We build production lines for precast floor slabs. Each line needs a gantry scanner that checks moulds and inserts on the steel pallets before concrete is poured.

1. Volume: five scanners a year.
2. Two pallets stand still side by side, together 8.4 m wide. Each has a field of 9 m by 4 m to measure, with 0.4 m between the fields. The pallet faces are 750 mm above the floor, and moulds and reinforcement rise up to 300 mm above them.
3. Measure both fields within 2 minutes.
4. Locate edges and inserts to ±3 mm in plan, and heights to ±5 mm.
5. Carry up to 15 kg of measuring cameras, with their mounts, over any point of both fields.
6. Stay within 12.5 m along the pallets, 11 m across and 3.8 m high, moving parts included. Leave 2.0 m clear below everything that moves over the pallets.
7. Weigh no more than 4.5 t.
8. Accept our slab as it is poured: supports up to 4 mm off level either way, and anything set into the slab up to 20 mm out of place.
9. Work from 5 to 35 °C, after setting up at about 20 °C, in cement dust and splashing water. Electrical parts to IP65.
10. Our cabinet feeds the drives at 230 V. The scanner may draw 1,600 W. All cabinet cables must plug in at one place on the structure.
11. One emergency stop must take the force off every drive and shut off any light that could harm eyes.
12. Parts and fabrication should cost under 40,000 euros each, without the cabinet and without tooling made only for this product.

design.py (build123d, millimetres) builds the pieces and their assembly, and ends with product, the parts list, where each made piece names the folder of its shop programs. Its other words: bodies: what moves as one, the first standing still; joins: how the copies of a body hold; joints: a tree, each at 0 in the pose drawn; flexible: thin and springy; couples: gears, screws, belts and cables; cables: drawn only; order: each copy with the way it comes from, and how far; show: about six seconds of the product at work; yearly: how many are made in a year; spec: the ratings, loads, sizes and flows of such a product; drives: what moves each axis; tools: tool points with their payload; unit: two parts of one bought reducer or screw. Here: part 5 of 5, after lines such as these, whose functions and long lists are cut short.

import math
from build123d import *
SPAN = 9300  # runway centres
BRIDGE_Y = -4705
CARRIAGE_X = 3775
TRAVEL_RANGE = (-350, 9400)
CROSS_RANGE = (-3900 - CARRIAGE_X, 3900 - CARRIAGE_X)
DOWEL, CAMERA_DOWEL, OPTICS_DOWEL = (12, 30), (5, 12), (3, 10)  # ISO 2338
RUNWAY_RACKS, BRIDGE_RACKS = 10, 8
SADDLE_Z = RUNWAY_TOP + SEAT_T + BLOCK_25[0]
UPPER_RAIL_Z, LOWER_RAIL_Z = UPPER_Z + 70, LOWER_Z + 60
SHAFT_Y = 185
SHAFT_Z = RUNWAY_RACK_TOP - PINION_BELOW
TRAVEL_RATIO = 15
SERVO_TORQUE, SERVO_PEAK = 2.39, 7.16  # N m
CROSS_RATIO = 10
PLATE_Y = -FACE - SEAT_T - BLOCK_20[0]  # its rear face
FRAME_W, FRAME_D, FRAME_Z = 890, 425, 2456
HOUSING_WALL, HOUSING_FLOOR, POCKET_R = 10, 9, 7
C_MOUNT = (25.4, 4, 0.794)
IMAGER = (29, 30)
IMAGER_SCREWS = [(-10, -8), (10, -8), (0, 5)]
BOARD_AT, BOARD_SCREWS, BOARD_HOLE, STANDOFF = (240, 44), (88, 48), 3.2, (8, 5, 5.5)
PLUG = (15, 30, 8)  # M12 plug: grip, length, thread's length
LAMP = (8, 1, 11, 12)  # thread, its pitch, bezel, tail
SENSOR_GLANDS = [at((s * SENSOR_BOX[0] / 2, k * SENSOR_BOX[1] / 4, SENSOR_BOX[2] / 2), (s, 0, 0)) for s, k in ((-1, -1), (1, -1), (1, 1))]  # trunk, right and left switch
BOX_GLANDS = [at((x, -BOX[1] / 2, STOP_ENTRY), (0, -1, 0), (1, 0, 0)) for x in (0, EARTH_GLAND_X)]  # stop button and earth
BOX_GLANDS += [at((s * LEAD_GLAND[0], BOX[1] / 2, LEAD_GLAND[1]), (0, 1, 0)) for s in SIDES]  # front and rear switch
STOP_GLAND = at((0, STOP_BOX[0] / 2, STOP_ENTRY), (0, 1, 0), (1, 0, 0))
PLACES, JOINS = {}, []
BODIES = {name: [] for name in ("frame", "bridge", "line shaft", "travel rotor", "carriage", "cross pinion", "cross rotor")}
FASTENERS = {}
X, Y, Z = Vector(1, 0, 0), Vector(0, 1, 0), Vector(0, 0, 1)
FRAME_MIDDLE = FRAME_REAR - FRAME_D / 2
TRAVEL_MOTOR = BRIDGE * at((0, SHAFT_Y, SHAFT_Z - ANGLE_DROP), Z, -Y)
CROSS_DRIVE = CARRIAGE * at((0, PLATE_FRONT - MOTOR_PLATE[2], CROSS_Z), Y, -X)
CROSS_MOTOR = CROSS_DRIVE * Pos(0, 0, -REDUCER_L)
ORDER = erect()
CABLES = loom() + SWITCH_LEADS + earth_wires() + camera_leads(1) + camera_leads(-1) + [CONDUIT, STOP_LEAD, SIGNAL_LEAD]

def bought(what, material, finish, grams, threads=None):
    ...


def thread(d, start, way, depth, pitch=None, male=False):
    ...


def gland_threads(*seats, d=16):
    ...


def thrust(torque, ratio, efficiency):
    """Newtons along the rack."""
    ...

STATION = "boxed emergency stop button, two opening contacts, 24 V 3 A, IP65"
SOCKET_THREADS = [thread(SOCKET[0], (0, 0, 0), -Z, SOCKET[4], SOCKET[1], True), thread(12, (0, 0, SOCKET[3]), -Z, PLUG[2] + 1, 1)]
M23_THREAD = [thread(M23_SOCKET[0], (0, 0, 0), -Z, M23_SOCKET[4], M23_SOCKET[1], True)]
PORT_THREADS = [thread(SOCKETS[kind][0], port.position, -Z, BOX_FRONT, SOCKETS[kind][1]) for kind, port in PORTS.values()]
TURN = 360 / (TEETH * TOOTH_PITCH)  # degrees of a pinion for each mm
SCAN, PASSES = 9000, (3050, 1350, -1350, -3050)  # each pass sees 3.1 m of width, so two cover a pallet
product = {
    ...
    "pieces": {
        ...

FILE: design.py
        "P-clip": bought("nylon P-clip for a bundle of 16 mm, 12 wide, M5", "PA6", "black plastic", 1.6),
        "Loom clamp": bought("strain-relief clamp with rubber jaws, 96 wide inside, for cables of 5 to 9 mm", "PA6-GF30", "black plastic", 35),
        "Lead clip": bought("self-adhesive nylon clip 19 x 19, for a 5 mm lead", "PA6", "white plastic", 1.3),
        "Earth ring": bought("insulated cable lug, 5.3 hole, for 4 to 6 mm2", "copper, tinned", "tin", 1.6),
        "Toothed washer": bought("toothed lock washer DIN6797 A M5, zinc-plated", "spring steel", "zinc steel", 0.3),
        "Sensor box": bought("passive sensor distribution box, 24 V, IP67", "PBT", "#d6d7c8 plastic", 260, gland_threads(*SENSOR_GLANDS)),
        "Connector box": bought("terminal box 160 x 360 x 120 with conduit inlet, 18 terminals, three of them for earth, and nine tapped ports, IP65", "aluminium", "light grey paint", 4400, gland_threads(*BOX_GLANDS) + PORT_THREADS),
        "Motor socket": bought("screw-in M23 power socket, 5 poles and earth, screened, 630 V 28 A, IP67", "zinc", "nickel", 60, M23_THREAD),
        "Signal socket": bought("screw-in M23 signal socket, 17 poles, screened, 60 V 7 A, IP67", "zinc", "nickel", 55, M23_THREAD),
        "Stop station": bought(STATION, "PC", "yellow plastic", 130, gland_threads(STOP_GLAND, d=20)),
        "Stop button": bought(STATION, "PC", "red plastic", 20),
        "Mast tie": {**bought("black nylon tie, 4.8 wide and 300 long", "PA6", "black plastic", 2), "flexible": True},
        "Brace tie": {**bought("black nylon tie, 4.8 wide and 250 long", "PA6", "black plastic", 1.6), "flexible": True},
        "Imager window": bought("band-pass glass 38 x 2, for the colour of the line", "glass", "clear", 5.6),
        "Laser window": bought("anti-reflection glass 38 x 2", "glass", "clear", 5.6),
        "Camera seal": bought("O-ring 305 x 2, EPDM, 70 Shore A", "rubber EPDM", "black rubber", 3.5),
        "Imager": bought("C-mount CMOS camera head 29 x 29, 2048 x 1088, global shutter, 5 V 1 W", "aluminium", "grey paint", 55,
                         [thread(C_MOUNT[0], (0, 0, 0), -Z, C_MOUNT[1] + 2, C_MOUNT[2])] + [thread(3, (-IMAGER[0] / 2, x, y - IMAGER[1] / 2), X, 5) for x, y in IMAGER_SCREWS]),
        "Lens": bought("C-mount lens 8 mm f/1.4", "aluminium and glass", "black paint", 65, [thread(C_MOUNT[0], (0, 0, 0), -Z, C_MOUNT[1], C_MOUNT[2], True)]),
        "Red laser": bought("line laser module 650 nm 100 mW, 75 degree fan, 5 V 0.25 A, 16 x 50 with a flat", "brass", "brass", 45),
        "Violet laser": bought("line laser module 405 nm 100 mW, 75 degree fan, 5 V 0.25 A, 16 x 50 with a flat", "brass", "brass", 45),
        "Processor": bought("FPGA system on module with gigabit Ethernet and heat spreader, 5 V 2 W", "aluminium and FR4", "aluminium", 70),
        "Standoff": bought("male-female hexagon standoff M3 x 8 + 5, brass", "brass", "brass", 1.6, [thread(3, (0, 0, 0), -Z, STANDOFF[1], male=True), thread(3, (0, 0, STANDOFF[0]), -Z, STANDOFF[0] - 2)]),
        "Supply socket": bought("screw-in M12 socket with leads, A-coded, 12 poles, 30 V 1.5 A, IP67", "brass", "nickel", 14, SOCKET_THREADS),
        "Ethernet socket": bought("screw-in M12 socket with leads, X-coded, 8 poles, gigabit, IP67", "brass", "nickel", 14, SOCKET_THREADS),
        "Camera plug": bought("moulded M12 cable plug, straight, keyed, IP67", "TPU", "#4a4d4e plastic", 15, [thread(12, (0, 0, 0), -Z, PLUG[2], 1, True)]),
        "Lamp": bought("panel LED M8 x 1, green, 5 V 10 mA, IP67", "PC", "#35e06a plastic", 4, [thread(LAMP[0], (0, 0, 0), -Z, LAMP[3], LAMP[1], True)]),
        "Breather": bought("membrane vent plug M6, IP67", "stainless steel", "bright steel", 3, [thread(6, (0, 0, 0), -Z, HOUSING_FLOOR - 1, male=True)]),
        "Large washer": bought("heavy washer DIN6340 M16, hardened, zinc-plated", "steel", "zinc steel", 64),
        **{name: {"bought": f"ISO2338 {d}x{length}"} for name, (d, length) in (("Dowel", DOWEL), ("Camera dowel", CAMERA_DOWEL), ("Optics dowel", OPTICS_DOWEL))},
        **{name: {"bought": standard} for name, standard in FASTENERS.items()},
    },
    "bodies": BODIES,
    # Screws in tapped holes, but for the earth screws and the jacks, go in with medium thread locker. Weld beads are left off
    "joins": JOINS,
    # The ranges are the controller's. Past each end the travel switch opens at 20 and the buffer is met at 50; the cross switch at 31 and its buffer at 65.
    "joints": [
        {"name": "travel", "type": "slide", "on": "frame", "moves": "bridge", "at": [SPAN / 2, BRIDGE_Y, SADDLE_Z], "axis": [0, 1, 0], "range": TRAVEL_RANGE},
        {"name": "line shaft", "type": "hinge", "on": "bridge", "moves": "line shaft", "at": [0, BRIDGE_Y + SHAFT_Y, SHAFT_Z], "axis": [1, 0, 0]},
        {"name": "travel rotor", "type": "hinge", "on": "bridge", "moves": "travel rotor", "at": TRAVEL_MOTOR.position, "axis": [0, 0, 1]},
        {"name": "cross", "type": "slide", "on": "bridge", "moves": "carriage", "at": [CARRIAGE_X, BRIDGE_Y + PLATE_Y, UPPER_RAIL_Z], "axis": [1, 0, 0], "range": CROSS_RANGE},
        {"name": "cross pinion", "type": "hinge", "on": "carriage", "moves": "cross pinion", "at": CROSS_DRIVE.position, "axis": [0, -1, 0]},
        {"name": "cross rotor", "type": "hinge", "on": "carriage", "moves": "cross rotor", "at": CROSS_MOTOR.position, "axis": [0, -1, 0]},
    ],
    "couples": [
        {"follows": "line shaft", "drive": "travel", "ratio": TURN, "between": ["Pinion-1", f"Rack-{RUNWAY_RACKS}"], "unit": True},
        {"follows": "travel rotor", "drive": "line shaft", "ratio": TRAVEL_RATIO, "between": ["Travel reducer input-1", "Travel reducer output-1"], "unit": True},
        {"follows": "cross pinion", "drive": "cross", "ratio": TURN, "between": ["Pinion-3", f"Rack-{2 * RUNWAY_RACKS + BRIDGE_RACKS}"], "unit": True},
        {"follows": "cross rotor", "drive": "cross pinion", "ratio": CROSS_RATIO, "between": ["Cross reducer input-1", "Cross reducer output-1"], "unit": True},
    ],
    "drives": [
        {"joint": "travel", "by": ["Servo stator-1", "Servo rotor-1"], "rated": thrust(SERVO_TORQUE, TRAVEL_RATIO, 0.88), "peak": thrust(SERVO_PEAK, TRAVEL_RATIO, 0.88), "speed": 440, "brake": False},
        {"joint": "cross", "by": ["Servo stator-2", "Servo rotor-2"], "rated": thrust(SERVO_TORQUE, CROSS_RATIO, 0.92), "peak": thrust(SERVO_PEAK, CROSS_RATIO, 0.92), "speed": 500, "brake": False},
    ],
    "tools": [{"on": "Long bar-1", "at": [CARRIAGE_X, BRIDGE_Y + FRAME_MIDDLE, FRAME_Z], "payload_kg": 15}],
    # Supply, from the controller's cabinet through the nine sockets of the connector box; isolator, breakers, fuses and the drives' overload trips are in that cabinet:
    # - travel drive, 230 V behind a 10 A breaker, 4.8 A rated and 14.5 A peak: screened 4 x 1.5 mm2 cable with the motor's earth, on an M23 power socket;
    #   the screened encoder cable, on an M23 signal socket, brings 5 V 0.2 A and takes the position back
    # - cross drive, the same: power and encoder cables through both chains to the cross motor
    # - 24 V 5 A supply, fused 1 A for each camera: a 12-core cable on an A-coded M12 socket brings it 0.2 A and its trigger (from the travel encoder); its profiles leave by Ethernet, on an X-coded one
    # - each laser has a 24 V 0.1 A supply of its own in that cable, through a key switch and two monitored contacts of the safety relay in series
    # - in each camera the board makes 5 V 1 A for processor and imager and, from the laser's supply alone, 5 V 0.3 A for the laser and its warning lamp; each behind a 0.5 A fuse
    # - the limit switches (24 V, normally closed) go to the drives' overtravel inputs: those of the runway on their own leads, those of the carriage by the sensor box
    # - the emergency stop's two contacts go to the safety relay, which stops both drives, takes their torque off and cuts both lasers' supply
    # - switches and stop button, twelve cores in all, go from the terminals to the third M23 signal socket; the earths of both power sockets are on the earth terminals
    # - frame, bridge and carriage each have a 4 mm2 earth wire on a screw of its own
    # - both axes are level, and have no brakes
    "cables": CABLES,
    "order": ORDER,
    "show": [
        {"light": True, "seconds": 0.3},
        *[step for k, x in enumerate(PASSES) for step in ({"move": {"cross": x - CARRIAGE_X}, "seconds": 0.6}, {"move": {"travel": 0 if k % 2 else SCAN}, "seconds": 1.6})],
        {"move": {"cross": 0}, "seconds": 1},
    ],
    "spec": {"grams": 3470000, "volts": 230, "watts": 1600},
}
